Hi, the regional education authority is putting out a tender for its technology classes. They want a small build-it-yourself ball pitching machine that throws ordinary table tennis balls (40 mm, 2.7 g) along a desk, and we'd like to bid. It's about 3,000 kits a year and price decides most of it, so this has to be a cheap product. Pupils of twelve and up put it together with screwdrivers, small spanners and the classroom soldering iron, and they should be able to see how it works when it's done.

It should keep throwing as long as balls are fed, with room for three waiting, and land them more than half a metre away. Ready to use it can take up 240 x 130 mm of desk and stand 110 mm high, not counting the balls. Put away, it has to fit a shelf space 100 mm deep, 130 wide and 200 high without losing any loose bits. Keep it under 300 g with its cells. It runs on 6 V from household cells, takes about 2.5 W and should last 4 hours on a set. Changing cells mustn't mean taking the machine apart, but it should need a tool. Some of their desks slope by 10 degrees, and it must still feed and stay upright there with balls loaded. Somebody will also hold it down and push down where the balls go in, so allow 5 N there. A stuck ball mustn't burn out a motor.

Remember what we are: a small plastics shop. Our moulds open straight, with no side slides, and we have nobody to adjust machines one by one. Whatever has to be accurate must come out right when a pupil simply screws it together.

**Design reasoning**

**What the throw asks for**

A ball leaving at 3.5 m/s and 25 degrees carries v² sin 50° / g = 0.96 m, so 3 to 4 m/s is enough. That is only ½ × 0.0027 × 3.5² = 0.017 J a ball. The difficulty is gripping a light, hollow ball repeatably without any adjustment.

A spring plunger needs cocking for every shot, so it can't keep throwing. One driven wheel against a fixed wall makes the ball roll along the wall: it leaves at half the rim speed, with heavy spin. Two counter-rotating wheels push both sides equally. Set above and below the ball, they would stack 29 + 39 + 29 = 97 mm before any feet or battery, against a limit of 110. So they stand left and right, on upright shafts.

**Wheels straight on the motors**

Each 29 mm wheel sits directly on the 2 mm shaft of a 260-size motor. At 11,200 rpm free speed the rim runs at π × 0.029 × 187 = 17 m/s. That is far more than the ball needs, but the speed stores energy. A 5 g wheel, taken as a plain disc, holds about 0.36 J, some twenty times what a ball takes. A 4:1 reducer would cut that sixteenfold and add parts.

The motor's running torque of 1.5 mN m gives only 0.1 N at the rim, so the motors restore speed between throws and the wheels do the throwing. The ball will slip, so a throw costs the wheels about 0.0027 × 3.5 × 17 = 0.16 J, and I expect it to leave at 3 to 4 m/s. That must be tested.

**A gap that nobody sets**

The shafts are 68 mm apart, which leaves 39 mm between tyres and squeezes the ball by 1 mm. The tyres first touch it 5.9 mm before the line of the shafts. There the contact leans by 9.8 degrees, so friction above 0.17 draws the ball in.

If the holders' screws located the motors, play in deck, holder and pilot would add up to 0.3 mm a side, or ±0.6 on the gap. Instead each 23.8 mm motor can drops through a 24.1 mm hole in the upper deck. That allows 0.15 a side and ±0.3 on the gap, before moulding tolerance and tilt. The laser cuts both holes in one run.

The holder is an ABS cup with two ears, moulded in a straight pull. It hangs the motor by its face and keeps it upright.

**An open chassis of sheet**

A moulded body would hide the works and need slides for its side openings. Two decks of 2 mm acrylic, 115 x 45 mm, on bought nylon standoffs need no mould and leave ramp, wheels and wiring in view.

The posts are 30 mm long. The motors' rear bosses hang 9.2 mm below the upper deck and pass 1.3 mm above the battery box. With 25 mm posts they would run into it.

A third acrylic sheet, the launch plate, is the ball's floor. On the bare deck, the ball's equator would lie level with the tyres' lower faces. The plate lifts it by 2 mm, to where the flat tread begins. A 2 mm rubber button, stuck on in front, meets the ball while the tyres still hold it and turns it up by about 25 degrees.

**Feeding, and folding away**

Balls wait on two rails 25 mm apart that slope at 20 degrees. On a desk tilted by 10 degrees the wrong way, 10 remain on the rails, though the launch plate then climbs toward the tyres. At 25 degrees the tips would reach 110 mm, the limit itself. One ball rests at the tyres and three wait on the rails.

A detachable ramp would get lost, so this one turns on a 2 mm axle. It swings through 91 degrees to 21 degrees past upright, where its weight holds it.

The rails bring a ball 0.8 mm above the tongue's edge. It therefore steps down on to the plate and, on a level desk, finds no pocket to stop in.

**Five newtons at the tips**

The tips are 140 mm from the axle and the rails rest on lugs at most 8.5 mm from it, so a push grows about sixteenfold: 5 N becomes 82 N on two lugs. Carried by the acrylic tongue alone, the same push gives 5 × 137 / (20.1 × 2² / 6) = 51 MPa across the pair of screw holes nearer the deck, too much for laser-cut acrylic.

So the ramp bracket reaches forward under the upper deck. Its toe bears 6.5 mm in front of two screws, which take 5 × 153 / 6.5 / 2 = 59 N each, or about 10 MPa under the heads. Axle holes and both stops lie in this one moulding of PA6-GF30, so screw play can't change the angle between rails and stops. Its axle holes are drilled afterwards, which saves a slide.

The rails are PA6-GF30 too. One mould makes both, as the part is symmetrical top to bottom.

**Tyres that stay on**

About 3 g of rubber at full speed pulls on the hub's rim with roughly 0.07 MPa. A stretched-on tyre would have to keep up more grip than that for years. I mould TPE on to a polypropylene hub, to which it welds, and let it flow through a slotted ring that also keys it.

**A hood over the wheels**

Bare rims at 17 m/s would be within reach of pupils' hair and fingers. A clear PC hood, moulded in a straight pull, sets a round cup over each wheel, 2 mm clear of the tyre. The cups are open only toward the ball, which passes between them through a way 46 mm wide, and a strip above the ball joins them.

The strip's underside lies 99.8 mm above the desk. A ball turned up by 25 degrees reaches about 96 mm at its front edge, and the folded rails pass 2 mm behind its rear edge. The hood's ears lie under the four screws that hold the upper deck, so it needs none of its own and comes off only with a screwdriver.

**Cells, box and balance**

2.5 W at 6 V is 0.42 A, so 4 hours take 1.7 Ah. Four AAA cells fall short, and four C cells weigh about 260 g by themselves. Four AA cells weigh 92 g and hold about 2 Ah.

They go in a bought clear box with switch and leads, stuck by its lid to the lower deck. Under the ramp, box and cells would pull the machine over backward. With their weight between the feet, they hold it down: about the rear feet, cells, box and motors give some 3,000 g mm against 1,500 from the ramp and three balls.

**Wiring**

The motors run in parallel with their poles exchanged, and a keyed plug prevents both from running backward. Each has a resettable fuse that trips at 0.6 A. One jammed motor draws 6 V / (4.1 + 1.1 + 0.8 ohm) = 1 A. The socket is taped under the deck and points along the leads, so a pull unplugs it and spares the solder joints.

**Building and service**

1. Screw the motors into their holders and the holders to the upper deck.
2. Add launch plate, bracket and button.
3. Press on the wheels while the shafts can be backed up from below.
4. Turn the deck over and solder the loom.
5. Fit the ramp, its axle and the two silicone collars.
6. Join feet, lower deck and posts, stick on the battery box with its cells in, set the upper deck and the hood on the posts, screw both down and plug in.

To change cells, pull the plug, undo one screw from below, where the box stands out in front of the deck, and slide the case forward off its lid.

**Check against the brief**

- Size in use: met as drawn; 211 x 115 x 101 mm of 240 x 130 x 110, including the loop of the leads. It gets over 105 mm high with the trough called for below, so the height must be checked again once that is drawn.
- Put away: met; about 88 mm deep, 115 wide and 179 high, or over 185 with the trough, of 100 x 130 x 200, with nothing loose.
- Mass: 262 g with cells by estimate, without the trough. Whether it stays within the 38 g left must still be checked.
- Three balls waiting: met; the third sits about 100 mm from the axle on rails that reach 140, plus one at the tyres.
- Distance and steady throwing: to be tested.
- 6 V: met, by four cells in series. 2.5 W and 4 hours: to be tested; free running takes 0.3 A, or 1.8 W.
- 10 degree desk: feeding is missed with the front uphill. The plate then rises 34 × sin 10° = 6 mm to the tyres and the first waiting ball drops only about 1 mm, so the last of a queue can stop short. On a sideways slope nothing steers the ball across the plate, so feeding there is to be tested. Before release both need a trough on the plate, from the rails to the tyres, that falls by more than 10 degrees and keeps the ball centred. It lifts the ramp by over 34 × tan 10° = 6 mm, of the 11 mm left above its tips, so the balance must be summed again. Staying upright holds by estimate: the centre of mass, about 43 mm up with the hood, shifts 7.6 mm of the 9 available. To be tested.
- 5 N push: to be tested. The bracket's screws bear it by calculation, but the upper deck beside the motors must still be worked out before release: at the holders' screws only about 8 mm of it is left on each side. Folded, I estimate that about 15 N would crush the acrylic at a screw.
- Stuck ball: it stops both wheels, which leaves each motor 6 V / (5.2 + 2 × 0.8 ohm) = 0.88 A, and the fuse is sized to trip. Weak cells may not reach 0.6 A, and a winding then takes up to 0.6² × 4.1 = 1.5 W. Both are to be tested.
- Cell change, works in view: met.
- Classroom tools: met, as the plug is specified ready crimped on the battery leads, except that pressing the wheels on by hand is to be tested.
- Straight moulds: met; the soft treads' 0.3 mm grooves spring out.
- No adjustment: nothing has to be set, but whether ±0.3 mm on a squeeze of 1 mm throws alike from kit to kit is to be tested. If not, the deck's holes must fit the cans closer.
- Cost: not costed; moulds, bought parts and sheet must be priced for 3,000 kits a year before we bid.

The hood leaves the ball's way in and out open, and the rims can still be reached there. Whether a finger pushed in can be hurt, or hair caught, must be tested before release, and if so the wheels must turn slower and the throw be tested again. The model still lacks the trough, and its ramp isn't yet lifted to make room for it.

Weak spots still open:

- The box's switch is rated for 0.5 A and sees, for a quarter of a second, 0.7 A after each throw and about 1.8 A at each start. The box needs one rated for 2 A.
- No gate spaces the balls; they follow as fast as they roll in. If the wheels can't keep up, the ramp needs one.
- The ball meets the tyres at the lower edge of the flat tread, and the upper deck gives under the pinch, which costs speed. Should throws fall short, the deck must be thicker.
- A centred ball clears the tongue's screw heads by only 0.17 mm, so one that wanders may brush them. The trough must carry it clear.

design.py (build123d, millimetres) builds the pieces and their assembly, and ends with product, the parts list, where each made piece names the folder of its shop programs. Its other words: bodies: what moves as one, the first standing still; joins: how the copies of a body hold; joints: a tree, each at 0 in the pose drawn; holds_by: the pair that keeps a setting, or hand, or load; loose: taken away before the rest moves; stops: copies that meet at the end of a range; cables: drawn only; order: each copy with the way it comes from, and how far; show: about six seconds of the product at work; prop: only held or worked on; carries: the load of its use; yearly: how many are made in a year; spec: the ratings, loads, sizes and flows of such a product; drives: what moves each axis; tools: tool points with their payload. Part 1 of 2:

FILE: design.py
"""Mini ball pitching machine: two counter-rotating wheels throw table tennis balls toward -x."""
import math

from build123d import *


DRAFT = 0.5  # degrees, on moulded walls
LEAN = math.tan(math.radians(DRAFT))
LEAD_IN, ROOT_R = 0.3, 0.4  # chamfers at bores; inside corners of mouldings
PLAY = 0.3  # a side, between cut or moulded pieces that must not bind
BALL_D, BALL_WALL = 40, 0.4  # ITTF table tennis ball

# Chassis: two acrylic decks on nylon standoffs, and a launch plate of the same sheet
SHEET = 2
DECK_L, DECK_W, CORNER_R = 45, 115, 6
POST_X, POST_Y = DECK_L / 2 - 7, DECK_W / 2 - 7
FOOT_H, POST_H, HEX_AF, M3 = 15, 30, 5, 3
FOOT_STUD, SPACER_STUD, TAPPED_L = 8, 6, 9  # M3 ends of the standoffs
M2_CLEAR, M3_CLEAR = 2.2, 3.2
LOWER_TOP = FOOT_H + SHEET
UPPER_Z = LOWER_TOP + POST_H
UPPER_TOP = UPPER_Z + SHEET
PLATE_TOP = UPPER_TOP + SHEET

# Launch plate, with the rubber button that kicks the ball upward
PLATE_W, PLATE_R = 44, 5
TONGUE_L, TONGUE_W, TONGUE_R = 20, 24.5, 4.5
PLATE_SCREW_X, PLATE_SCREW_Y = 18.5, 17.5
TONGUE_SCREW_X, TONGUE_SCREW_Y = 33, 7.5
BUTTON_X, BUTTON_D, BUTTON_H = -17, 10, 2
BALL_X = 8  # the workpiece: a ball on its way from the ramp to the tyres
THROW_ANGLE, THROW_L = 6, 160

# Motor of the 260 size; z = 0 is its front face
CAN_D, CAN_L, CAN_WALL = 23.8, 27, 0.5
NOSE_D, NOSE_L, FRONT_BOSS_D, FRONT_BOSS_L, REAR_BOSS_D, REAR_BOSS_L = 19.1, 3.5, 6.1, 1.6, 8.5, 2
FACE_HOLE_D, FACE_HOLE_SPAN, SHAFT_HOLE = 2.6, 11.5, 3
SHAFT_D, SHAFT_L, SHAFT_OUT = 2, 38, 8.1
TAG_X, TAG_L, TAG_W, TAG_T = 9.2, 3.5, 2.2, 0.3
BUSH_D, BUSH_L, BUSH_PLAY = 5.1, 2, 0.04  # sintered bronze bearings
MAGNET_BORE, MAGNET_L, MAGNET_ARC = 17, 14, 130  # ferrite arcs
STACK_D, STACK_L, STACK_Z, POLE_W, SHOE_T, SHOE_GAP = 16.2, 11, -12, 2.4, 1, 2  # three-pole armature
COIL_FROM, COIL_TO, COIL_T = 2.8, 6.2, 1.8
COMMUTATOR_D, COMMUTATOR_L, BRUSH_Z, BRUSH_W = 4, 5, -23.5, 2
CAP_H, CAP_FLOOR, CAP_WALL = 5, 1.5, 1
FUSE_D, FUSE_T, FUSE_OUT, LEG_D, LEG_PITCH = 7.4, 3, 8, 0.5, 5.1  # a resettable fuse on each motor's rear tag, outboard of the battery box

# Motor holder: a cup; the motor's face is screwed under its roof, centred by its front boss
WHEEL_Y = 34
HOLDER_D, HOLDER_H, HOLDER_ROOF, HOLDER_R = 26.8, 19, 1.2, 0.8
HOLDER_BORE, PILOT_D, MOTOR_SCREW_CLEAR = 24.5, FRONT_BOSS_D + 0.2, 3
MOTOR_HOLE = CAN_D + 0.3  # the can is the drive's pilot in the upper deck, and keeps the tyres' gap at 39 +-0.3
SCALLOP_R = HOLDER_D / 2 + PLAY  # in the launch plate
EAR_X, EAR_W, EAR_H = 17, 6, 2
VENT_W, VENT_H = 4, 2.5  # a notch in each side of the cup's rim
MOTOR_Z = UPPER_TOP + HOLDER_H - HOLDER_ROOF

# Wheel; z = 0 is the tyre's lower side
WHEEL_Z = UPPER_TOP + HOLDER_H + 1
TYRE_D, TYRE_W, SHOULDER_R = 29, 11, 2
NOTCHES, NOTCH_W, NOTCH_L, NOTCH_DEPTH = 30, 0.6, 3, 0.5
GROOVES, GROOVE_PITCH, GROOVE_W, GROOVE_DEPTH = 3, 1.6, 0.5, 0.3
RIM_D, RIM_BORE = 21.5, 19.3
DISH_RIM, DISH_MID, DISH_FLAT = 0.8, 2, 7
SPOKE_PAIRS, SPOKE_W, WINDOW_W, WINDOW_FROM, WINDOW_R = 5, 1.6, 3.5, 4.4, 0.35
WEB_Z = MOTOR_Z + SHAFT_OUT - WHEEL_Z  # the shaft's end stops on the web
HUB_BOSS_D, HUB_BOSS_Z = 5, 0.5  # clear of the motor's boss on the shortest shaft
HUB_BORE = SHAFT_D - 0.1  # pressed on the motor's plain shaft
RIM_LEAN = 0.08  # draft of the rim, from the web to either end
RING_D, RING_BORE, RING_T, RING_ARMS, RING_ARM_W = 26, 24, 1.2, 10, 2
LEFT_TURN, RIGHT_TURN = 127, 149

# Hood: a cup over each wheel, joined by a strip above the ball; z = 0 is its foot on the upper deck
HOOD_D, HOOD_H, HOOD_T = 36, 52, 1.2
HOOD_EAR_W, HOOD_EAR_T = 7, 1.5  # the ears lie under the upper deck's screws
HOOD_WAY = 46  # for the ball, and clear of the launch plate
STRIP_FRONT, STRIP_REAR = -10, 5  # clear of the rising ball, and of the folded rails

# Ramp: two perforated beams on an axle
SLOPE, RAMP_LIFT = 20, 91
ROOT_L, TIP_L = 9, 140  # before and behind the axle; the roots swing clear of the upper deck's edge
RAIL_L, RAIL_H, RAIL_W, RAIL_GAP = ROOT_L + TIP_L, 9, 5, 25
RAIL_WALL, RAIL_WEB, RIB_T, RIB_FIRST, RIB_PITCH, RIBS = 1.4, 1.8, 1.3, 26.5, 25, 5
BEVEL, BEVEL_L = 1, 5  # on the root's inner edges, where they pass under the launch plate
HOLE_PITCH = 5
EYE_D = SHAFT_D + 0.1  # slides on the axle
AXLE_X, AXLE_Z, AXLE_L = TONGUE_SCREW_X, UPPER_Z, 50  # the rails bring a ball 0.8 above the tongue's edge, so that it steps down on to the plate
COLLAR_D, COLLAR_BORE, COLLAR_L = 4.8, 1.6, 6  # silicone tube 1/16 x 3/16 inch

# Ramp bracket: two angles under the tongue, moulded in one with a foot under the upper deck
BRACKET_L, BRACKET_W, BRACKET_H, BRACKET_Y = 19, 10, 10, 12.3
BRACKET_FLANGE, BRACKET_WEB = 1.5, 1.8
TOE_X, STEP_X = 12, DECK_L / 2 + 0.2  # the foot takes the ramp's moment past the tongue's root, and its step finds the deck's edge
BOSS_D, BOSS_H, BOSS_PILOT, WING_W = 4.2, 6, 1.7, 6  # for the thread-forming screws
AXLE_BORE, AXLE_WAY = SHAFT_D + 0.05, 3  # drilled through both webs; the flanges are parted over the axle
SEAT_L, SEAT_W = 2.2, 3  # a lug on each web: the rail rests on its top, and folded, the rail's root meets its front

# Bought battery box for four AA cells (IEC R6), with its switch and leads; z = 0 is the seam between case and lid.
# To change cells, pull the plug, undo the lid screw, and slide the case forward off its lid.
BOX_L, BOX_W, BOX_X, BOX_R = 67, 63, -6, 2
CASE_H, CASE_WALL, CASE_ROOF, LID_T = 17, 1.3, 1.5, 1.5
ROOM_H = CASE_H - CASE_ROOF
PAD_L, PAD_W, PAD_T = 20, 30, 1
BOX_Z = LOWER_TOP + PAD_T + LID_T
CELL_D, CELL_L, NUB_D, NUB_L = 14.3, 50.3, 5.1, 1.2
CELL_PITCH, CELL_Z = 15, 7.3
BAYS = [CELL_PITCH * k for k in (1.5, 0.5, -0.5, -1.5)]  # from the negative end to the positive
INNER_T, DIVIDER_H, BED_H = 1.1, 5.5, 0.8
CONTACT_T, CONTACT_W, CONTACT_UP, CONTACT_DOWN, CONTACT_R = 0.3, 13.6, 7.1, 4.9, 1  # up and down from the cell's axis
PIP_D, PIP_H = 2.2, 1  # it reaches the shortest nub, but not the flat end of a reversed cell
DIMPLE_D, DIMPLE_H, DIMPLE_Y, DIMPLE_UP = 0.6, 0.6, 5, 2.5
LUG_W, LUG_L, LUG_DROP, LUG_R, LUG_HOLE = 3, 5.5, 0.6, 0.4, 1.2  # solder lug
KEEPER_W, KEEPER_H = 6.4, 8
SPRING_BASE, SPRING_TOP, SPRING_WIRE, SPRING_FITTED = 8, 5, 0.5, 3.2  # conical coils
REAR_SEAT = BOX_L / 2 - CASE_WALL - 0.15  # the backs of the contacts lie here
FRONT_SEAT = REAR_SEAT - (2 * CONTACT_T + PIP_H + CELL_L + SPRING_FITTED)
SWITCH_X, SWITCH_Y = -27.5, 19
LID_BOSS_D, LID_PILOT, LID_PILOT_L = 4.6, 1.6, 7
LEAD_POST_D, LEAD_POST_L = 2, 6  # opposite the switch; the black lead is laid round it
CATCH_W, CATCH_H, CATCH_Z = 8, 2, 7  # two windows in the front wall, in line with the tenons
TENON_Y, TENON_W, TENON_T = 17, 5, 1.2  # the lid's two T-tenons lie flush in the case's rear wall
WING_L, WING_Z, WING_H, WING_PLAY = 1.6, 1.4, 1.2, 0.2
GUIDE_W, GUIDE_H, GUIDE_LEAD, GUIDE_LEAD_L = 2.5, 1.2, 2, 8  # ribs on the lid catch the case 2 aside, and lead it on to the tenons
GUIDE_Y = BOX_W / 2 - CASE_WALL - WING_PLAY
WIRE_D, OUTLET_W, OUTLET_Y, OUTLET_Z = 1.4, 1.8, -24, 13.3
TIE_W, TIE_T, TIE_HEAD, TIE_HEAD_H = 2.5, 1, 4.2, 3.2  # a cable tie behind the outlet takes a pull on the leads

# The box's slide switch, an SS-12F15; z = 0 is the face of its ears
SWITCH_L, SWITCH_W, SWITCH_H, SWITCH_WALL = 11.5, 5.8, 5, 0.4
SWITCH_EARS, EAR_HOLE, PEG_SPAN, PEG_D, PEG_HEAD_D, PEG_HEAD_H = 19.5, 2.1, 15, 1.85, 3.2, 0.6
KNOB, KNOB_H, SWITCH_TRAVEL, PIN_L = 3, 4.5, 3, 3.5

# Keyed plug on the box's leads (JST PH), and its socket under the upper deck, beside the left motor; x = 0 is the socket's mouth
SOCKET_L, SOCKET_W, SOCKET_H, POLE_PITCH, POLE_PIN = 12, 6, 4.8, 2, 0.5
PLUG_IN, PLUG_OUT, PLUG_W, PLUG_H, PLUG_PLAY, KEY_W = 4.8, 2, 4.7, 3.3, 0.05, 1
SOCKET_TURN, MOUTH_AHEAD = 30, 7  # it points between the post and the holder's nut, along the leads: a pull on them only unplugs it

# Fasteners: thread, pitch, length, head diameter, head height
M2_SCREW = (2, 0.4, 8, 3.5, 1.3)
BRACKET_SCREW = (2, -0.8, 8, 3.5, 0.8)  # the low head lets the ball roll by
MOTOR_SCREW = (2.6, 0.45, 3, 4.5, 1.7)
M3_SCREW = (3, 0.5, 8, 5, 1.9)
LID_SCREW = (2, 0.9, 6, 3.8, 1.6)
M2_NUT, M3_NUT = (2, 4, 1.6), (3, 5.5, 2.4)  # thread, across flats, height
LOCK_D, LOCK_H = 3.8, 0.6  # the nylon ring's collar on an ISO 10511 M2 nut

ON_BASE = (Align.CENTER, Align.CENTER, Align.MIN)
HANGING = (Align.CENTER, Align.CENTER, Align.MAX)


def profile(*points, rounded=()):
    """Half section (r, z) of a round piece. rounded: the numbers of the points that are inside corners."""
    with BuildSketch(Plane.XZ) as half:
        with BuildLine():
            Polyline(*points, close=True)
        make_face()
        if rounded:
            fillet([half.vertices().sort_by_distance((*points[k], 0))[0] for k in rounded], ROOT_R)
    return half.sketch


def patch(z, x0, x1, y0, y1):
    """A level rectangle between two corners."""
    with BuildSketch(Plane.XY.offset(z)) as rectangle:
        with Locations(((x0 + x1) / 2, (y0 + y1) / 2)):
            Rectangle(abs(x1 - x0), abs(y1 - y0))
    return rectangle.sketch


# ---------------------------------------------------------------- chassis

POSTS = [(a * POST_X, b * POST_Y) for a in (-1, 1) for b in (-1, 1)]
WHEELS = [(0, -WHEEL_Y), (0, WHEEL_Y)]
EAR_SCREWS = [(a * EAR_X, y) for _, y in WHEELS for a in (-1, 1)]
FRONT_SCREWS, REAR_SCREWS = ([(a * PLATE_SCREW_X, b * PLATE_SCREW_Y) for b in (-1, 1)] for a in (-1, 1))
PLATE_SCREWS = FRONT_SCREWS + REAR_SCREWS
TONGUE_SCREWS = [(TONGUE_SCREW_X + a * HOLE_PITCH, b * TONGUE_SCREW_Y) for b in (-1, 1) for a in (-1, 1)]


def make_lower_deck():
    with BuildPart() as deck:
        with BuildSketch():
            RectangleRounded(DECK_L, DECK_W, CORNER_R)
        extrude(amount=SHEET)
        with Locations(*POSTS):
            Hole(M3_CLEAR / 2)
    return deck.part


def make_upper_deck():
    with BuildPart() as deck:
        add(make_lower_deck())
        with Locations(*PLATE_SCREWS, *EAR_SCREWS):
            Hole(M2_CLEAR / 2)
        with Locations(*WHEELS):
            Hole(MOTOR_HOLE / 2)
    return deck.part


def make_launch_plate():
    with BuildPart() as plate:
        with BuildSketch() as outline:
            Rectangle(DECK_L, PLATE_W)
            with Locations(((DECK_L + TONGUE_L) / 2, 0)):
                Rectangle(TONGUE_L, TONGUE_W)
            fillet([v for v in outline.vertices() if v.X > DECK_L / 2 + 1 or abs(v.Y) > TONGUE_W / 2 + 1], PLATE_R)
            fillet([v for v in outline.vertices() if math.hypot(v.X - DECK_L / 2, abs(v.Y) - TONGUE_W / 2) < 0.1], TONGUE_R)
            with Locations(*WHEELS):
                Circle(SCALLOP_R, mode=Mode.SUBTRACT)
        extrude(amount=SHEET)
        with Locations(*PLATE_SCREWS, *TONGUE_SCREWS):
            Hole(M2_CLEAR / 2)
    return plate.part


# ---------------------------------------------------------------- wheel drives

def vents():
    """The section of the notches in a holder's rim."""
    with BuildSketch(Plane.XZ) as notch:
        Trapezoid(VENT_W, VENT_H, 85, align=(Align.CENTER, Align.MIN))
        fillet(notch.vertices().group_by(Axis.Y)[-1], HOLDER_R)
    return notch.sketch


def make_motor_holder():
    inside, bore = HOLDER_H - HOLDER_ROOF, HOLDER_BORE / 2
    with BuildPart() as holder:
        with BuildSketch():
            Circle(HOLDER_D / 2)
        extrude(amount=HOLDER_H, taper=2 * DRAFT)
        fillet(holder.edges().sort_by(Axis.Z)[-1], HOLDER_R)
        with BuildSketch():
            SlotCenterToCenter(2 * EAR_X, EAR_W)
        extrude(amount=EAR_H, taper=2 * DRAFT)
        roots = [e for e in holder.edges().filter_by_position(Axis.Z, EAR_H - 0.1, EAR_H + 0.1) if abs(e.center().Y) < EAR_W / 2 - 1 and abs(e.center().X) < EAR_X]
        fillet(roots, ROOT_R)
        room = profile((0, 0), (bore + LEAD_IN, 0), (bore, LEAD_IN), (bore - inside * LEAN, inside), (0, inside), rounded=(3,))
        revolve(room, Axis.Z, mode=Mode.SUBTRACT)
        extrude(vents(), HOLDER_D, both=True, mode=Mode.SUBTRACT)
        Hole(PILOT_D / 2)
        with Locations((0, 0, inside)):
            Cone(PILOT_D / 2 + LEAD_IN, PILOT_D / 2, LEAD_IN, align=ON_BASE, mode=Mode.SUBTRACT)
        with GridLocations(0, FACE_HOLE_SPAN, 1, 2):
            Hole(MOTOR_SCREW_CLEAR / 2)
        with GridLocations(2 * EAR_X, 0, 2, 1):
            Hole(M2_CLEAR / 2)
    return holder.part


def key_ring():
    """The slotted ring round the hub's rim, in line with its web."""
    with BuildSketch(Plane.XY.offset(WEB_Z)) as ring:
        Circle(RING_D / 2)
        Circle(RING_BORE / 2, mode=Mode.SUBTRACT)
        with PolarLocations((RIM_D + RING_BORE) / 4, RING_ARMS):
            Rectangle(RING_D / 2 - RIM_D / 2, RING_ARM_W)
    return ring.sketch


RIM_FACE = [(RIM_D / 2, 0), (RIM_D / 2 + RIM_LEAN, WEB_Z), (RIM_D / 2 + RIM_LEAN, WEB_Z + RING_T), (RIM_D / 2, TYRE_W)]


def make_hub():
    inner, boss, bore = RIM_BORE / 2, HUB_BOSS_D / 2, HUB_BORE / 2
    with BuildPart() as hub:
        revolve(profile(
            (0, WEB_Z), (bore, WEB_Z), (bore, HUB_BOSS_Z + LEAD_IN), (bore + LEAD_IN, HUB_BOSS_Z), (boss, HUB_BOSS_Z), (boss + RIM_LEAN, WEB_Z),
            (inner, WEB_Z), (inner + RIM_LEAN, 0), *RIM_FACE,
            (inner + RIM_LEAN, TYRE_W), (inner + RIM_LEAN / 2, TYRE_W - DISH_RIM), (DISH_FLAT / 2, TYRE_W - DISH_MID), (0, TYRE_W - DISH_MID),
            rounded=(5,)), Axis.Z)
        extrude(key_ring(), RING_T)
        # Five pairs of parallel spokes: a round-ended window within each pair, a three-cornered one between pairs
        with BuildSketch(Plane.XY.offset(TYRE_W)) as windows:
            Circle(RIM_BORE / 2)
            with PolarLocations(RIM_D / 4, SPOKE_PAIRS):
                Rectangle(RIM_D / 2, WINDOW_W + 2 * SPOKE_W, mode=Mode.SUBTRACT)
            fillet(windows.vertices(), WINDOW_R)
            with PolarLocations(WINDOW_FROM + RIM_D / 4, SPOKE_PAIRS):
                SlotOverall(RIM_D / 2, WINDOW_W)
            Circle(RIM_BORE / 2, mode=Mode.INTERSECT)
        extrude(amount=-(TYRE_W - WEB_Z + 0.5), taper=2 * DRAFT, mode=Mode.SUBTRACT)
    return hub.part


def make_tyre():
    tread = TYRE_D / 2
    with BuildPart() as tyre:
        with BuildSketch(Plane.XZ) as half:
            with BuildLine():
                Polyline((tread, 0), (tread, TYRE_W), *RIM_FACE[::-1], close=True)
            make_face()
            fillet(half.vertices().group_by(Axis.X)[-1], SHOULDER_R)
            with Locations((tread, TYRE_W / 2)), GridLocations(0, GROOVE_PITCH, 1, GROOVES):
                Rectangle(2 * GROOVE_DEPTH, GROOVE_W, mode=Mode.SUBTRACT)
        revolve(axis=Axis.Z)
        extrude(key_ring(), RING_T, mode=Mode.SUBTRACT)
        # Notches in both shoulders, half a pitch apart
        for z, start in ((0, 0), (TYRE_W, 180 / NOTCHES)):
            with Locations((0, 0, z)), PolarLocations(tread, NOTCHES, start_angle=start):
                Box(2 * NOTCH_DEPTH, NOTCH_W, 2 * NOTCH_L, mode=Mode.SUBTRACT)
    return tyre.part


def make_hood():
    outer, inner, inside = HOOD_D / 2, HOOD_D / 2 - HOOD_T, HOOD_H - HOOD_T
    with BuildPart() as hood:
        with Locations((0, WHEEL_Y, 0)):
            Cone(outer, outer - HOOD_H * LEAN, HOOD_H, align=ON_BASE)
        fillet(hood.edges().sort_by(Axis.Z)[-1], HOLDER_R)
        with BuildSketch():
            with Locations((0, POST_Y)):
                SlotCenterToCenter(2 * POST_X, HOOD_EAR_W)
        extrude(amount=HOOD_EAR_T, taper=DRAFT)
        with Locations((0, WHEEL_Y, 0)):
            Cone(inner, inner - inside * LEAN, inside, align=ON_BASE, mode=Mode.SUBTRACT)
        # The ball's way, and half of the strip above it
        extrude(patch(0, -outer, outer, 0, HOOD_WAY / 2), HOOD_H + 1, taper=DRAFT, mode=Mode.SUBTRACT)
        extrude(patch(HOOD_H, STRIP_FRONT, STRIP_REAR, 0, WHEEL_Y), -HOOD_T)
        mirror(about=Plane.XZ)
        # Notches over the motor holders' ears and their screws
        with Locations(*EAR_SCREWS):
            Box(8, EAR_W + 2 * PLAY, EAR_H + M2_SCREW[4] + PLAY, align=ON_BASE, mode=Mode.SUBTRACT)
        with Locations(*POSTS):
            Hole(M3_CLEAR / 2)
    return hood.part


def make_motor_can():
    can, nose, boss, t = CAN_D / 2, NOSE_D / 2, FRONT_BOSS_D / 2, CAN_WALL
    with BuildPart() as shell:
        revolve(profile(
            (SHAFT_HOLE / 2, FRONT_BOSS_L), (boss, FRONT_BOSS_L), (boss, 0), (nose - t, 0), (nose, -t), (nose, -NOSE_L), (can - t, -NOSE_L), (can, -NOSE_L - t),
            (can, -CAN_L), (can - t, -CAN_L), (can - t, -NOSE_L - t), (nose - t, -NOSE_L - t), (nose - t, -t), (BUSH_D / 2, -t),
            (BUSH_D / 2, FRONT_BOSS_L - t), (SHAFT_HOLE / 2, FRONT_BOSS_L - t)), Axis.Z)
        with GridLocations(0, FACE_HOLE_SPAN, 1, 2):
            Hole(FACE_HOLE_D / 2, depth=2 * t)
    return shell.part


def make_motor_bush():
    with BuildPart() as bush:
        Cylinder(BUSH_D / 2, BUSH_L, align=ON_BASE)
        Hole((SHAFT_D + BUSH_PLAY) / 2)
    return bush.part


def make_motor_magnet():
    inner, outer = MAGNET_BORE / 2, CAN_D / 2 - CAN_WALL
    with BuildPart() as magnet:
        revolve(profile((inner, -MAGNET_L / 2), (outer, -MAGNET_L / 2), (outer, MAGNET_L / 2), (inner, MAGNET_L / 2)), Axis.Z, MAGNET_ARC)
    return magnet.part


def make_motor_end_cap():
    plug, floor = CAN_D / 2 - CAN_WALL, -CAN_L + CAP_FLOOR
    with BuildPart() as cap:
        revolve(profile(
            (SHAFT_HOLE / 2, -CAN_L - REAR_BOSS_L), (REAR_BOSS_D / 2, -CAN_L - REAR_BOSS_L), (REAR_BOSS_D / 2, -CAN_L), (plug, -CAN_L), (plug, CAP_H - CAN_L),
            (plug - CAP_WALL, CAP_H - CAN_L), (plug - CAP_WALL, floor), (BUSH_D / 2, floor), (BUSH_D / 2, floor - BUSH_L), (SHAFT_HOLE / 2, floor - BUSH_L)), Axis.Z)
        with Locations((0, 0, -CAN_L)), GridLocations(2 * TAG_X, 0, 2, 1):
            Box(TAG_T, TAG_W, 2 * CAP_FLOOR, mode=Mode.SUBTRACT)
    return cap.part


def make_motor_brush():
    """A solder tag through the end cap, and the leaf that lies on the commutator."""
    top, leaf = BRUSH_Z + BRUSH_W / 2, COMMUTATOR_D / 2
    with BuildPart() as brush:
        with BuildSketch(Plane.YZ.offset(TAG_X)) as tag:
            with Locations((0, top)):
                Rectangle(TAG_W, top + CAN_L + TAG_L, align=(Align.CENTER, Align.MAX))
            fillet(tag.vertices().group_by(Axis.Y)[0], TAG_W / 2 - 0.1)
            with Locations((0, -CAN_L - TAG_L + TAG_W / 2)):
                Circle(0.5, mode=Mode.SUBTRACT)
        extrude(amount=TAG_T / 2, both=True)
        extrude(patch(top, TAG_X - TAG_T / 2, TAG_X + TAG_T / 2, 0, leaf + TAG_T / 2), -BRUSH_W)
        extrude(patch(top, -leaf, TAG_X, leaf, leaf + TAG_T / 2), -BRUSH_W)
    return brush.part


def make_motor_shaft():
    with BuildPart() as shaft:
        with Locations((0, 0, SHAFT_OUT)):
            Cylinder(SHAFT_D / 2, SHAFT_L, align=HANGING)
        chamfer(shaft.edges().filter_by(GeomType.CIRCLE), LEAD_IN)
    return shaft.part


def make_motor_armature():
    with BuildPart() as stack:
        with BuildSketch():
            Circle(STACK_D / 2)
            Circle(STACK_D / 2 - SHOE_T, mode=Mode.SUBTRACT)
            with PolarLocations(STACK_D / 2, 3, start_angle=60):
                Rectangle(4 * SHOE_T, SHOE_GAP, mode=Mode.SUBTRACT)
            with PolarLocations(0, 3):
                Rectangle((STACK_D - SHOE_T) / 2, POLE_W, align=(Align.MIN, Align.CENTER))
            Circle(POLE_W)
            Circle(SHAFT_D / 2, mode=Mode.SUBTRACT)
        extrude(amount=STACK_L / 2, both=True)
    return stack.part


def make_motor_coil():
    with BuildPart() as coil:
        with BuildSketch(Plane.YZ.offset(COIL_FROM)):
            RectangleRounded(POLE_W + 2 * COIL_T, STACK_L + 2 * COIL_T, COIL_T)
            Rectangle(POLE_W, STACK_L, mode=Mode.SUBTRACT)
        extrude(amount=COIL_TO - COIL_FROM)
    return coil.part


def make_motor_commutator():
    with BuildPart() as commutator:
        Cylinder(COMMUTATOR_D / 2, COMMUTATOR_L, align=ON_BASE)
        with Locations((0, 0, COMMUTATOR_L)):
            Cylinder(COMMUTATOR_D / 2 + 1, 0.8, align=HANGING)
        with PolarLocations(COMMUTATOR_D / 2 + 0.5, 3, start_angle=15):
            Box(2, 0.3, 2 * COMMUTATOR_L, mode=Mode.SUBTRACT)
        Hole(SHAFT_D / 2)
    return commutator.part


# ---------------------------------------------------------------- ramp

def make_rail():
    """From its root at x = 0; the pockets open at z = 0, the outer side. Turned over, it is the other rail."""
    ribs = [RIB_FIRST + k * RIB_PITCH for k in range(RIBS)]
    starts = [RAIL_WALL, *(x + RIB_T / 2 for x in ribs)]
    ends = [*(x - RIB_T / 2 for x in ribs), RAIL_L - RAIL_WALL]
    depth = RAIL_W - RAIL_WEB
    with BuildPart() as rail:
        extrude(patch(0, 0, RAIL_L, -RAIL_H / 2, RAIL_H / 2), RAIL_W, taper=DRAFT)
        with BuildSketch():
            for x0, x1 in zip(starts, ends):
                with Locations(((x0 + x1) / 2, 0)):
                    RectangleRounded(x1 - x0, RAIL_H - 2 * RAIL_WALL, 2 * ROOT_R)
        extrude(amount=depth, taper=DRAFT, mode=Mode.SUBTRACT)
        fillet(rail.edges().filter_by_position(Axis.Z, depth - 0.01, depth + 0.01), ROOT_R)
        with Locations(*[(x, 0, RAIL_W) for x in range(ROOT_L - HOLE_PITCH, RAIL_L - HOLE_PITCH, HOLE_PITCH)]):
            Hole(EYE_D / 2)
        with Locations((RAIL_L - HOLE_PITCH, 0, RAIL_W)):
            Hole(M3_CLEAR / 2)
        with Locations((ROOT_L, 0, RAIL_W - LEAD_IN)):
            Cone(EYE_D / 2, EYE_D / 2 + LEAD_IN, LEAD_IN, align=ON_BASE, mode=Mode.SUBTRACT)
        with Locations((ROOT_L, 0, depth)):
            Cone(EYE_D / 2 + LEAD_IN, EYE_D / 2, LEAD_IN, align=ON_BASE, mode=Mode.SUBTRACT)
        with BuildSketch(Plane.YZ):
            with Locations((0, RAIL_W)), GridLocations(RAIL_H, 0, 2, 1):
                RegularPolygon(BEVEL, 4)
        extrude(amount=BEVEL_L, mode=Mode.SUBTRACT)
    return rail.part


AXLE_DROP = UPPER_TOP - AXLE_Z
SEAT = Plane(Pos(0, 0, -AXLE_DROP) * Rot(0, -SLOPE, 0) * Pos(0, 0, -RAIL_H / 2))  # the rails' underside, as the bracket has it


def make_ramp_bracket(drilled=True):
    """x = 0 lies on the axle, z = 0 under the tongue. As moulded (drilled=False), its webs have no holes yet."""
    rear, step, toe, wing = BRACKET_L / 2, STEP_X - AXLE_X, TOE_X - AXLE_X, PLATE_SCREW_X - AXLE_X
    inner, riser = BRACKET_Y - BRACKET_WEB + BRACKET_H * LEAN, step + BRACKET_FLANGE
    screws = [(x - AXLE_X, y, 0) for x, y in TONGUE_SCREWS] + [(x - AXLE_X, y, -SHEET) for x, y in REAR_SCREWS]
    with BuildPart() as lugs:
        extrude(patch(0, rear - SEAT_L, rear, inner + BRACKET_WEB / 2, BRACKET_Y + SEAT_W), -BRACKET_H, taper=DRAFT)
        split(bisect_by=SEAT, keep=Keep.BOTTOM)
        mirror(about=Plane.XZ)
    with BuildPart() as bracket:
        # A channel, stepped down under the deck
        extrude(patch(0, toe, rear, -BRACKET_Y, BRACKET_Y), -BRACKET_H, taper=DRAFT)
        extrude(patch(-BRACKET_H, riser, rear + 1, -inner, inner), BRACKET_H - BRACKET_FLANGE, taper=DRAFT, mode=Mode.SUBTRACT)
        extrude(patch(-BRACKET_H, toe - 1, rear, -inner, inner), BRACKET_H - BRACKET_FLANGE - SHEET, taper=DRAFT, mode=Mode.SUBTRACT)
        fillet([e for e in bracket.edges().filter_by(Axis.X) if abs(e.center().Y) < inner and -BRACKET_H < e.center().Z < -1], ROOT_R)
        extrude(patch(0, toe, step, -BRACKET_Y, BRACKET_Y), -SHEET, mode=Mode.SUBTRACT)
        # The gap between the two flanges, and the axle's way
        gap, way = BRACKET_Y - BRACKET_W, BRACKET_Y - BRACKET_WEB
        extrude(patch(0, riser + ROOT_R, rear, -gap, gap), -SHEET, mode=Mode.SUBTRACT)
        extrude(patch(0, -AXLE_WAY / 2, AXLE_WAY / 2, -way, way), -SHEET, mode=Mode.SUBTRACT)
        with BuildSketch(Plane.XY.offset(-SHEET)):
            with Locations((wing, 0)):
                SlotCenterToCenter(2 * PLATE_SCREW_Y, WING_W, rotation=90)
        extrude(amount=-BRACKET_FLANGE)
        add(lugs.part)
        # Bosses, tied to the webs; the rear ones to each other too
        web = BRACKET_Y - BRACKET_WEB / 2
        extrude(patch(0, HOLE_PITCH - RIB_T / 2, HOLE_PITCH + RIB_T / 2, -TONGUE_SCREW_Y, TONGUE_SCREW_Y), -BOSS_H, taper=DRAFT)
        for x, y, z in screws:
            extrude(patch(z, x - RIB_T / 2, x + RIB_T / 2, y, math.copysign(web, y)), -BOSS_H - z, taper=DRAFT)
            with Locations((x, y, z)):
                Cone(BOSS_D / 2 - BOSS_H * LEAN, BOSS_D / 2, BOSS_H + z, align=HANGING)
                CounterSinkHole(BOSS_PILOT / 2, BOSS_PILOT / 2 + LEAD_IN, counter_sink_angle=90)
        if drilled:
            with Locations(*[Plane((0, b * BRACKET_Y, -AXLE_DROP), z_dir=(0, b, 0)) for b in (-1, 1)]):
                CounterSinkHole(AXLE_BORE / 2, AXLE_BORE / 2 + LEAD_IN, BRACKET_WEB + 1, 90)
    return bracket.part


def make_axle():
    with BuildPart() as axle:
        Cylinder(SHAFT_D / 2, AXLE_L)
        chamfer(axle.edges().filter_by(GeomType.CIRCLE), LEAD_IN)
    return axle.part


def make_collar():
    with BuildPart() as collar:
        Cylinder(COLLAR_D / 2, COLLAR_L, align=ON_BASE)
        Hole(COLLAR_BORE / 2)
    return collar.part


# ---------------------------------------------------------------- battery box

PEGS = [(SWITCH_X, SWITCH_Y + b * PEG_SPAN / 2) for b in (-1, 1)]
CONTACT_TOP, CONTACT_FOOT = CELL_Z + CONTACT_UP, CELL_Z - CONTACT_DOWN
LUG_Z = CONTACT_FOOT - LUG_DROP - LUG_R - CONTACT_T  # underside of the solder lugs
PIN_TIP = ROOM_H - SWITCH_H - PIN_L
LINKS = [(-1, CELL_PITCH), (1, 0), (-1, -CELL_PITCH)]  # front (1) or rear (-1) seat, and y


def make_battery_case():
    """Open at z = 0."""
    side = BOX_W / 2 - CASE_WALL / 2  # inner walls end within the side walls
    with BuildPart() as case:
        with BuildSketch():
            RectangleRounded(BOX_L, BOX_W, BOX_R)
        extrude(amount=CASE_H, taper=DRAFT)
        fillet(case.edges().group_by(Axis.Z)[-1], BOX_R - 0.2)
        with BuildSketch():
            RectangleRounded(BOX_L - 2 * CASE_WALL, BOX_W - 2 * CASE_WALL, BOX_R - CASE_WALL)
        extrude(amount=ROOM_H, taper=DRAFT, mode=Mode.SUBTRACT)
        fillet(case.edges().filter_by_position(Axis.Z, ROOM_H - 0.01, ROOM_H + 0.01), ROOT_R)
        # Partition before the switch room, notched for the solder lugs
        extrude(patch(ROOM_H, FRONT_SEAT - INNER_T - 0.1, FRONT_SEAT, -side, side), -ROOM_H, taper=DRAFT)
        for y in (BAYS[0], BAYS[-1]):
            extrude(patch(0, FRONT_SEAT - 2 * INNER_T, FRONT_SEAT + INNER_T, y - LUG_W / 2 - 0.5, y + LUG_W / 2 + 0.5), CONTACT_FOOT, taper=3, mode=Mode.SUBTRACT)
        # Dividers between the bays, and a bed over each cell
        slot = CONTACT_T + DIMPLE_H + 0.1
        first, last = FRONT_SEAT + slot + INNER_T / 2, REAR_SEAT - slot - INNER_T / 2
        for y in (-CELL_PITCH, 0, CELL_PITCH):
            extrude(patch(ROOM_H, first, last, y - INNER_T / 2, y + INNER_T / 2), -DIVIDER_H, taper=DRAFT)
        for y in BAYS:
            extrude(patch(ROOM_H, first + CELL_D / 2, last - CELL_D / 2, y - INNER_T / 2, y + INNER_T / 2), -BED_H, taper=3)
        # The contacts slide in behind keepers, up to a stop in each bay; a stem stands where two contacts meet
        for seat, way, stems in ((FRONT_SEAT, 1, (-CELL_PITCH, CELL_PITCH)), (REAR_SEAT, -1, (0,))):
            wall, near, far = seat - way * INNER_T / 2, seat + way * slot, seat + way * (slot + INNER_T)
            for k in range(-2, 3):
                y0, y1 = max(k * CELL_PITCH - KEEPER_W / 2, -side), min(k * CELL_PITCH + KEEPER_W / 2, side)
                extrude(patch(ROOM_H, near, far, y0, y1), -KEEPER_H, taper=DRAFT)
            for y in BAYS:
                extrude(patch(ROOM_H, wall, far, y - INNER_T / 2, y + INNER_T / 2), CONTACT_TOP - ROOM_H, taper=DRAFT)
            for y in stems:
                extrude(patch(ROOM_H, wall, (near + far) / 2, y - INNER_T / 2, y + INNER_T / 2), -KEEPER_H, taper=DRAFT)
        # Boss for the lid screw, tied to the partition and cored from both ends
        boss, pilot = LID_BOSS_D / 2, LID_PILOT / 2
        extrude(patch(ROOM_H, SWITCH_X, FRONT_SEAT - INNER_T / 2, -INNER_T, INNER_T), -ROOM_H, taper=DRAFT)
        with Locations((SWITCH_X, 0)):
            Cone(boss - ROOM_H * LEAN, boss, ROOM_H, align=ON_BASE)
            Cylinder(pilot, LID_PILOT_L, align=ON_BASE, mode=Mode.SUBTRACT)
            Cone(pilot + LEAD_IN, pilot, LEAD_IN, align=ON_BASE, mode=Mode.SUBTRACT)
        with Locations((SWITCH_X, 0, LID_PILOT_L)):
            Cone(pilot + 0.1, pilot + 0.3, CASE_H - LID_PILOT_L, align=ON_BASE, mode=Mode.SUBTRACT)
        # Window for the switch's knob, and the two pegs that are staked over its ears
        with Locations((SWITCH_X, SWITCH_Y, ROOM_H)):
            Box(KNOB + 2 * PLAY, KNOB + SWITCH_TRAVEL + 2 * PLAY, CASE_ROOF, align=ON_BASE, mode=Mode.SUBTRACT)
        with Locations((0, 0, ROOM_H)), Locations(*PEGS):
            Cylinder(PEG_D / 2, SWITCH_WALL, align=HANGING)
        with Locations((0, 0, ROOM_H - SWITCH_WALL)), Locations(*PEGS):
            Cylinder(PEG_HEAD_D / 2, PEG_HEAD_H, align=HANGING)
        with Locations((SWITCH_X, -SWITCH_Y, ROOM_H)):
            Cylinder(LEAD_POST_D / 2, LEAD_POST_L, align=HANGING)
        # Outlet for both leads, and two windows, in the front wall
        with BuildSketch(Plane.YZ.offset(-BOX_L / 2)):
            with Locations((OUTLET_Y, OUTLET_Z)):
                SlotCenterToCenter(WIRE_D, OUTLET_W)
            with Locations((0, CATCH_Z)), GridLocations(2 * TENON_Y, 0, 2, 1):
                Rectangle(CATCH_W, CATCH_H)
        extrude(amount=CASE_WALL + 0.3, mode=Mode.SUBTRACT)
        # Notches for the lid's guide ribs, and T-slots for its tenons, in the rear wall
        notch = GUIDE_W + GUIDE_LEAD
        with Locations((BOX_L / 2, 0, 0)), GridLocations(0, 2 * GUIDE_Y - notch, 1, 2):
            Box(2 * (BOX_R + 0.1), notch + 2 * WING_PLAY, GUIDE_H + WING_PLAY, align=ON_BASE, mode=Mode.SUBTRACT)
        with Locations((BOX_L / 2, 0, 0)), GridLocations(0, 2 * TENON_Y, 1, 2):
            Box(2 * (CASE_WALL + 0.1), TENON_W + 2 * PLAY, WING_Z, align=ON_BASE, mode=Mode.SUBTRACT)
            with Locations((0, 0, WING_Z - WING_PLAY)):
                Box(2 * (CASE_WALL + 0.1), TENON_W + 2 * (WING_L + PLAY), WING_H + 2 * WING_PLAY, align=ON_BASE, mode=Mode.SUBTRACT)
    return case.part


def make_battery_lid():
    back, stem = BOX_L / 2, TENON_W / 2
    with BuildPart() as lid:
        with BuildSketch():
            RectangleRounded(BOX_L, BOX_W, BOX_R)
        extrude(amount=-LID_T)
        fillet(lid.edges().group_by(Axis.Z)[0], 1)
        # The case slides back over two guide ribs on to two tenons
        for y in (-TENON_Y, TENON_Y):
            extrude(patch(0, back - TENON_T, back, y - stem, y + stem), WING_Z)
            extrude(patch(WING_Z, back - TENON_T, back, y - stem - WING_L, y + stem + WING_L), WING_H)
            for a in (-1, 1):
                extrude(patch(0, back - TENON_T - PLAY, back, y + a * stem, y + a * (stem + WING_L + PLAY)), -LID_T, mode=Mode.SUBTRACT)
        tips = [e for e in lid.edges().filter_by(Axis.Y) if abs(e.center().X - back + TENON_T) < 0.01 and e.center().Z > WING_Z - 0.01]
        chamfer(tips, LEAD_IN)
        start, inside = FRONT_SEAT + PLAY, GUIDE_Y - GUIDE_W
        with BuildSketch():
            Polygon((start, inside), (back - PLAY, inside), (back - PLAY, GUIDE_Y), (start + GUIDE_LEAD_L, GUIDE_Y), (start, GUIDE_Y - GUIDE_LEAD), align=None)
            mirror(about=Plane.XZ)
        extrude(amount=GUIDE_H)
        with Locations((SWITCH_X, 0)):
            Hole(M2_CLEAR / 2)
    return lid.part


def embosses(bays):
    """(x, y, diameter of the top, height) on a contact: a pip on each cell's axis, and dimples that steady it behind the keepers."""
    pips = [(x, 0, PIP_D, PIP_H) for x in bays]
    return pips + [(x + a * DIMPLE_Y, DIMPLE_UP, DIMPLE_D, DIMPLE_H) for x in bays for a in (-1, 1)]


def embossed(flat, bays):
    """The flat contact with its pips and dimples pressed in."""
    with BuildPart() as contact:
        add(flat)
        for x, y, d, h in embosses(bays):
            with Locations((x, y, CONTACT_T)):
                Cone(d / 2 + h, d / 2, h, align=ON_BASE)
            with Locations((x, y, 0)):
                Cone(d / 2 + h, d / 2, h, align=ON_BASE, mode=Mode.SUBTRACT)
    return contact.part


LINK_BAYS = (-CELL_PITCH / 2, CELL_PITCH / 2)


def make_link_contact():
    """Joins two neighbouring cells; z points at them, y up."""
    with BuildPart() as flat:
        with BuildSketch():
            with Locations((0, (CONTACT_UP - CONTACT_DOWN) / 2)):
                RectangleRounded(CELL_PITCH + CONTACT_W, CONTACT_UP + CONTACT_DOWN, CONTACT_R)
        extrude(amount=CONTACT_T)
    return embossed(flat.part, LINK_BAYS)


def make_end_contact():
    """For one cell, with a solder lug bent back through the partition."""
    bend = -CONTACT_DOWN - LUG_DROP
    with BuildPart() as flat:
        with BuildSketch():
            with Locations((0, (CONTACT_UP - CONTACT_DOWN) / 2)):
                RectangleRounded(CONTACT_W, CONTACT_UP + CONTACT_DOWN, CONTACT_R)
            with Locations((0, -CONTACT_DOWN)):
                Rectangle(LUG_W, LUG_DROP, align=(Align.CENTER, Align.MAX))
        extrude(amount=CONTACT_T)
        with BuildSketch(Plane.XZ.offset(-bend)) as root:
            Rectangle(LUG_W, CONTACT_T, align=(Align.CENTER, Align.MIN))
        revolve(root.sketch, Axis((0, bend, -LUG_R), (1, 0, 0)), 90)
        with BuildSketch(Plane.XZ.offset(LUG_R - bend)) as lug:
            with Locations((0, -LUG_R)):
                Rectangle(LUG_W, LUG_L, align=(Align.CENTER, Align.MAX))
            fillet(lug.vertices().group_by(Axis.Y)[0], CONTACT_R)
            with Locations((0, LUG_W / 2 - LUG_R - LUG_L)):
                Circle(LUG_HOLE / 2, mode=Mode.SUBTRACT)
        extrude(lug.sketch, CONTACT_T)
    return embossed(flat.part, (0,))


def make_cell_spring():
    with BuildPart() as spring:
        Cone(SPRING_BASE / 2, SPRING_TOP / 2, SPRING_FITTED, align=ON_BASE)
        Cone(SPRING_BASE / 2 - SPRING_WIRE, SPRING_TOP / 2 - SPRING_WIRE, SPRING_FITTED, align=ON_BASE, mode=Mode.SUBTRACT)
    return spring.part


def make_cell():
    with BuildPart() as cell:
        Cylinder(CELL_D / 2, CELL_L - NUB_L, align=ON_BASE)
        fillet(cell.edges().filter_by(GeomType.CIRCLE), 0.5)
        Cylinder(NUB_D / 2, CELL_L, align=ON_BASE)
    return cell.part


def make_switch_frame():
    with BuildPart() as frame:
        Box(SWITCH_W, SWITCH_EARS, SWITCH_WALL, align=HANGING)
        fillet(frame.edges().filter_by(Axis.Z), SWITCH_W / 3)
        Box(SWITCH_W, SWITCH_L, SWITCH_H, align=HANGING)
        with Locations((0, 0, -SWITCH_WALL)):
            Box(SWITCH_W - 2 * SWITCH_WALL, SWITCH_L - 2 * SWITCH_WALL, SWITCH_H - 1.4, align=HANGING, mode=Mode.SUBTRACT)
        Box(KNOB + 0.2, KNOB + SWITCH_TRAVEL, SWITCH_WALL, align=HANGING, mode=Mode.SUBTRACT)
        with GridLocations(0, PEG_SPAN, 1, 2):
            Hole(EAR_HOLE / 2)
        with Locations((0, 0, -SWITCH_H)), GridLocations(0, SWITCH_TRAVEL, 1, 3):
            Box(1.4, SWITCH_WALL, PIN_L, align=HANGING)
    return frame.part


def make_switch_slider():
    with BuildPart() as slider:
        with Locations((0, 0, -SWITCH_WALL - 0.05)):
            Box(SWITCH_W - 2 * SWITCH_WALL - 0.1, SWITCH_L - SWITCH_TRAVEL - 1.4, SWITCH_H - 1.5, align=HANGING)
        with Locations((0, 0, KNOB_H)):
            Box(KNOB, KNOB, KNOB_H + 1, align=HANGING)
            with GridLocations(0, 1, 1, 2):
                Box(KNOB, 0.4, 0.3, align=HANGING, mode=Mode.SUBTRACT)
    return slider.part


def make_cable_tie():
    """Drawn tight round both leads and trimmed; x = 0 bears on the wall."""
    with BuildPart() as tie:
        with BuildSketch(Plane.YZ):
            SlotCenterToCenter(WIRE_D, WIRE_D + 2 * TIE_T)
            SlotCenterToCenter(WIRE_D, WIRE_D, mode=Mode.SUBTRACT)
        extrude(amount=TIE_W)
        extrude(patch(-WIRE_D / 2 - TIE_T / 2, 0, TIE_HEAD, -TIE_HEAD / 2, TIE_HEAD / 2), -TIE_HEAD_H)
    return tie.part


# ---------------------------------------------------------------- wiring

def make_fuse():
    """It lies flat. The leg at x = 0 is soldered across a motor's tag at y = 0; the other, cut shorter, takes the leads."""
    with BuildPart() as fuse:
        with Locations((LEG_PITCH / 2, -FUSE_OUT)):
            Cylinder(FUSE_D / 2, FUSE_T)
        fillet(fuse.edges().filter_by(GeomType.CIRCLE), FUSE_T / 3)
        for x, end in ((0, TAG_W / 2), (LEG_PITCH, -TAG_W / 2)):
            with BuildSketch(Plane.XZ.offset(FUSE_OUT)):
                with Locations((x, 0)):
                    Circle(LEG_D / 2)
            extrude(amount=-FUSE_OUT - end)
    return fuse.part


def plug_section(play):
    """Across the plug, with the key on its underside that lets it in one way only."""
    with BuildSketch(Plane.YZ) as section:
        Rectangle(PLUG_W + 2 * play, PLUG_H + 2 * play)
        Rectangle(KEY_W + 2 * play, SOCKET_H / 2, align=(Align.CENTER, Align.MAX))
        with GridLocations(POLE_PITCH, 0, 2, 1):
            Circle(POLE_PIN / 2, mode=Mode.SUBTRACT)
    return section.sketch


def make_socket():
    with BuildPart() as socket:
        Box(SOCKET_L, SOCKET_W, SOCKET_H, align=(Align.MIN, Align.CENTER, Align.CENTER))
        extrude(plug_section(PLUG_PLAY), PLUG_IN, mode=Mode.SUBTRACT)
    return socket.part


def make_plug():
    with BuildPart() as plug:
        extrude(plug_section(0), PLUG_IN)
        chamfer([e for e in plug.faces().sort_by(Axis.X)[-1].outer_wire().edges() if e.length > PLUG_H - 0.1], LEAD_IN)
        Box(PLUG_OUT, SOCKET_W - 0.2, SOCKET_H - 0.3, align=(Align.MAX, Align.CENTER, Align.CENTER))
    return plug.part


# ---------------------------------------------------------------- standard parts

def make_screw(d, _pitch, length, head_d, head_h):
    """Pan head with a cross recess."""
    with BuildPart() as screw:
        Cylinder(head_d / 2, head_h, align=ON_BASE)
        fillet(screw.edges().sort_by(Axis.Z)[-1], 0.65 * head_h)
        Cylinder(d / 2, length, align=HANGING)
        chamfer(screw.edges().sort_by(Axis.Z)[0], LEAD_IN)
        for turn in (0, 90):
            with BuildSketch(Plane.XZ.rotated((0, 0, turn))):
                with Locations((0, head_h)):
                    Trapezoid(0.6 * head_d, 0.7 * head_h, 55, rotation=180, align=(Align.CENTER, Align.MIN))
            extrude(amount=0.11 * d, both=True, mode=Mode.SUBTRACT)
    return screw.part


def make_nut(d, flats, height):
    with BuildPart() as nut:
        with BuildSketch():
            RegularPolygon(flats / 2, 6, major_radius=False)
        extrude(amount=height)
        edge = 0.15 * flats
        revolve(profile((d / 2, 0), (flats / 2, 0), (flats / 2 + edge, edge / 2), (flats / 2 + edge, height - edge / 2), (flats / 2, height), (d / 2, height)), Axis.Z, mode=Mode.INTERSECT)
    return nut.part


def make_lock_nut():
    with BuildPart() as nut:
        add(make_nut(*M2_NUT))
        with Locations((0, 0, M2_NUT[2])):
            Cone(LOCK_D / 2, (LOCK_D - LOCK_H) / 2, LOCK_H, align=ON_BASE)
        Hole(M2_NUT[0] / 2)
    return nut.part


def make_standoff(length, stud=0):
    """M3 nylon hexagon, tapped at z = 0; its other end has a stud of that length, or is tapped too."""
    with BuildPart() as standoff:
        with BuildSketch():
            RegularPolygon(HEX_AF / 2, 6, major_radius=False)
        extrude(amount=length)
        Cylinder(M3 / 2, TAPPED_L, align=ON_BASE, mode=Mode.SUBTRACT)
        with Locations((0, 0, length)):
            if stud:
                Cylinder(M3 / 2, stud, align=ON_BASE)
            else:
                Hole(M3 / 2, depth=TAPPED_L)
        if stud:
            chamfer(standoff.edges().sort_by(Axis.Z)[-1], LEAD_IN)
    return standoff.part


def make_button():
    with BuildPart() as button:
        Cylinder(BUTTON_D / 2, BUTTON_H, align=ON_BASE)
        fillet(button.edges().sort_by(Axis.Z)[-1], 0.4)
    return button.part


def make_tape_pad(length=PAD_L, width=PAD_W):
    with BuildPart() as pad:
        Box(length, width, PAD_T, align=ON_BASE)
    return pad.part


def make_ball():
    with BuildPart() as ball:
        Sphere(BALL_D / 2)
        Sphere(BALL_D / 2 - BALL_WALL, mode=Mode.SUBTRACT)
    return ball.part


# ---------------------------------------------------------------- places

# The right motor is turned half round, so that the links feed it with its poles exchanged.
MOTORS = [Pos(0, -WHEEL_Y, MOTOR_Z), Pos(0, WHEEL_Y, MOTOR_Z) * Rot(0, 0, 180)]
WHEEL_PLACES = [Pos(x, y, WHEEL_Z) * Rot(0, 0, turn) for (x, y), turn in zip(WHEELS, (LEFT_TURN, RIGHT_TURN))]
RAMP = Pos(AXLE_X, 0, AXLE_Z) * Rot(0, -SLOPE, 0)
TO_RIGHT, TO_LEFT, FLIP = Rot(-90, 0, 0), Rot(90, 0, 0), Rot(180, 0, 0)  # z along +y, along -y, downward
RAIL_OUT, POCKET_Y = RAIL_GAP / 2 + RAIL_W, RAIL_GAP / 2 + RAIL_WEB
TIP = RAMP * Pos(TIP_L - HOLE_PITCH, 0, 0)
BOX = Pos(BOX_X, 0, BOX_Z)
SWITCH = BOX * Pos(SWITCH_X, SWITCH_Y, ROOM_H)
FUSE_X, TAG_Z = TAG_X + (TAG_T + LEG_D) / 2, MOTOR_Z - CAN_L - TAG_L + TAG_W / 2
SOCKET = Pos(0, -WHEEL_Y, UPPER_Z - PAD_T - SOCKET_H / 2) * Rot(0, 0, -SOCKET_TURN) * Pos(-MOUTH_AHEAD, -(CAN_D + SOCKET_W) / 2 - PLAY, 0)


def facing(way, y, out=0):
    """On the front (way = 1) or rear (-1) contact seat, at the cells' height, with z toward the cells."""
    seat = FRONT_SEAT if way > 0 else REAR_SEAT
    return BOX * Location(Plane((seat + way * out, y, CELL_Z), (0, way, 0), (way, 0, 0)))

SPRING_WAYS = [1, -1, 1, -1]  # the end of each bay at which its spring stands

if __name__ == "__main__":
    post, foot, holder, hub, tyre = make_standoff(POST_H), make_standoff(FOOT_H, FOOT_STUD), make_motor_holder(), make_hub(), make_tyre()
    can, bush, magnet, end_cap, brush = make_motor_can(), make_motor_bush(), make_motor_magnet(), make_motor_end_cap(), make_motor_brush()
    shaft, armature, coil, commutator = make_motor_shaft(), make_motor_armature(), make_motor_coil(), make_motor_commutator()
    rail, collar, fuse, bracket_screw = make_rail(), make_collar(), make_fuse(), make_screw(*BRACKET_SCREW)
    link, end, spring, cell = make_link_contact(), make_end_contact(), make_cell_spring(), make_cell()
    m2_screw, m3_screw, motor_screw, m2_nut = make_screw(*M2_SCREW), make_screw(*M3_SCREW), make_screw(*MOTOR_SCREW), make_lock_nut()
    assembly = Compound(children=[
        Pos(0, 0, FOOT_H) * make_lower_deck(),  # Lower deck-1
        *[Pos(x, y, 0) * foot for x, y in POSTS],  # Foot
        *[Pos(x, y, LOWER_TOP) * post for x, y in POSTS],  # Post
        Pos(0, 0, UPPER_Z) * make_upper_deck(),  # Upper deck-1
        *[Pos(x, y, UPPER_TOP + HOOD_EAR_T) * m3_screw for x, y in POSTS],  # M3 screw
        Pos(0, 0, UPPER_TOP) * make_launch_plate(),  # Launch plate-1
        Pos(BUTTON_X, 0, PLATE_TOP) * make_button(),  # Button-1
        *[Pos(x, y, UPPER_TOP + EAR_H) * m2_screw for x, y in EAR_SCREWS],  # M2 screw
        *[Pos(x, y, PLATE_TOP) * m2_screw for x, y in FRONT_SCREWS],  # M2 screw
        *[Pos(x, y, UPPER_Z) * FLIP * Rot(0, 0, 30) * m2_nut for x, y in EAR_SCREWS + FRONT_SCREWS],  # M2 nut
        *[Pos(x, y, PLATE_TOP) * bracket_screw for x, y in REAR_SCREWS + TONGUE_SCREWS],  # Bracket screw
        *[Pos(x, y, UPPER_TOP) * holder for x, y in WHEELS],  # Motor holder
        *[motor * can for motor in MOTORS],  # Motor can
        *[motor * Pos(0, 0, z - BUSH_L) * bush for motor in MOTORS for z in (FRONT_BOSS_L - CAN_WALL, CAP_FLOOR - CAN_L)],  # Motor bush
        *[motor * Pos(0, 0, STACK_Z) * Rot(0, 0, turn - MAGNET_ARC / 2) * magnet for motor in MOTORS for turn in (90, 270)],  # Motor magnet
        *[motor * end_cap for motor in MOTORS],  # Motor end cap
        *[motor * Rot(0, 0, turn) * brush for motor in MOTORS for turn in (0, 180)],  # Motor brush
        *[motor * shaft for motor in MOTORS],  # Motor shaft
        *[motor * Pos(0, 0, STACK_Z) * armature for motor in MOTORS],  # Motor armature
        *[motor * Pos(0, 0, STACK_Z) * Rot(0, 0, turn) * coil for motor in MOTORS for turn in (0, 120, 240)],  # Motor coil
        *[motor * Pos(0, 0, CAP_FLOOR - CAN_L + 0.2) * commutator for motor in MOTORS],  # Motor commutator
        *[motor * Pos(0, b * FACE_HOLE_SPAN / 2, HOLDER_ROOF) * motor_screw for motor in MOTORS for b in (-1, 1)],  # Motor screw
        *[Pos(FUSE_X, y, TAG_Z) * Rot(turn, 0, 0) * fuse for (_, y), turn in zip(WHEELS, (0, 180))],  # Fuse
        SOCKET * Pos(SOCKET_L / 2, 0, SOCKET_H / 2) * make_tape_pad(SOCKET_L, SOCKET_W),  # Socket pad-1
        SOCKET * make_socket(),  # Socket-1
        SOCKET * make_plug(),  # Plug-1
        *[place * hub for place in WHEEL_PLACES],  # Hub
        *[place * tyre for place in WHEEL_PLACES],  # Tyre
        Pos(0, 0, UPPER_TOP) * make_hood(),  # Hood-1
        Pos(AXLE_X, 0, UPPER_TOP) * make_ramp_bracket(),  # Ramp bracket-1
        RAMP * TO_RIGHT * make_axle(),  # Axle-1
        *[RAMP * way * Pos(0, 0, POCKET_Y + PLAY) * collar for way in (TO_LEFT, TO_RIGHT)],  # Collar
        RAMP * Pos(-ROOT_L, -RAIL_OUT, 0) * TO_RIGHT * rail,  # Rail-1
        RAMP * Pos(-ROOT_L, RAIL_OUT, 0) * TO_LEFT * rail,  # Rail-2
        TIP * Pos(0, RAIL_GAP / 2, 0) * TO_LEFT * make_standoff(RAIL_GAP, SPACER_STUD),  # Spacer-1
        TIP * Pos(0, -POCKET_Y, 0) * TO_LEFT * make_nut(*M3_NUT),  # Spacer nut-1
        TIP * Pos(0, POCKET_Y, 0) * TO_RIGHT * m3_screw,  # M3 screw-5
        Pos(0, 0, LOWER_TOP) * make_tape_pad(),  # Tape pad-1
        BOX * make_battery_lid(),  # Battery lid-1
        BOX * make_battery_case(),  # Battery case-1
        BOX * Pos(SWITCH_X, 0, -LID_T) * FLIP * make_screw(*LID_SCREW),  # Lid screw-1
        SWITCH * make_switch_frame(),  # Switch frame-1
        SWITCH * Pos(0, -SWITCH_TRAVEL / 2, 0) * make_switch_slider(),  # Switch slider-1
        BOX * Pos(CASE_WALL + CASE_H * LEAN - BOX_L / 2, OUTLET_Y, OUTLET_Z) * make_cable_tie(),  # Cable tie-1
        *[facing(1, y) * end for y in (BAYS[0], BAYS[-1])],  # End contact
        *[facing(way, y) * link for way, y in LINKS],  # Link contact
        *[facing(way, y, CONTACT_T) * spring for way, y in zip(SPRING_WAYS, BAYS)],  # Cell spring
        *[facing(way, y, CONTACT_T + SPRING_FITTED) * cell for way, y in zip(SPRING_WAYS, BAYS)],  # Cell
        Pos(BALL_X, 0, PLATE_TOP + BALL_D / 2) * make_ball(),  # Ball-1
    ])


def copies(piece, *numbers):
    return [f"{piece}-{n}" for n in numbers]


def made(name, material, finish, **more):
    return {name: {"folder": name.lower().replace(" ", "_"), "material": material, "finish": finish, **more}}


def thread(male, z0, z1, d=3, pitch=0.5, y=0):
    return {"male": male, "d": d, "pitch": pitch, "from": [0, y, z0], "to": [0, y, z1]}


def screw(name, sizes, finish, grams):
    d, pitch, length = sizes[:3]
    return {"bought": name, "material": "steel", "finish": finish, "grams": grams, "threads": [thread(True, 0, -length, d, pitch)]}


def nylon(name, grams, *threads):
    return {"bought": name, "material": "PA6", "finish": "#f4f0dc plastic", "grams": grams, "threads": list(threads)}


def motor_part(material, finish, grams):
    return {"bought": "brushed DC motor R260 6 V 0.5 A 11200 rpm", "material": material, "finish": finish, "grams": grams}


def box_part(material, finish, grams):
    return {"bought": "battery box 4 x AA, clear, with lid, leads and slide switch 50 V 0.5 A", "material": material, "finish": finish, "grams": grams}


def motor_copies(n, each):
    """The copies that belong to the n-th motor; each: how many it has of a piece."""
    return [f"Motor {piece}-{count * (n - 1) + k + 1}" for piece, count in each.items() for k in range(count)]


STATOR = {"can": 1, "bush": 2, "magnet": 2, "end cap": 1, "brush": 2}
ROTOR = {"shaft": 1, "armature": 1, "coil": 3, "commutator": 1}
YELLOW, BLACK, RED = "#ffd410 plastic", "#1c1c1e plastic", "#c81e1e"
BOX_PARTS = ["Battery case-1", "Switch frame-1", "Switch slider-1", "Cable tie-1", *copies("End contact", 1, 2), *copies("Link contact", 1, 2, 3), *copies("Cell spring", 1, 2, 3, 4)]
UP, DOWN, FORWARD, LEFT, RIGHT = [0, 0, 1], [0, 0, -1], [-1, 0, 0], [0, -1, 0], [0, 1, 0]
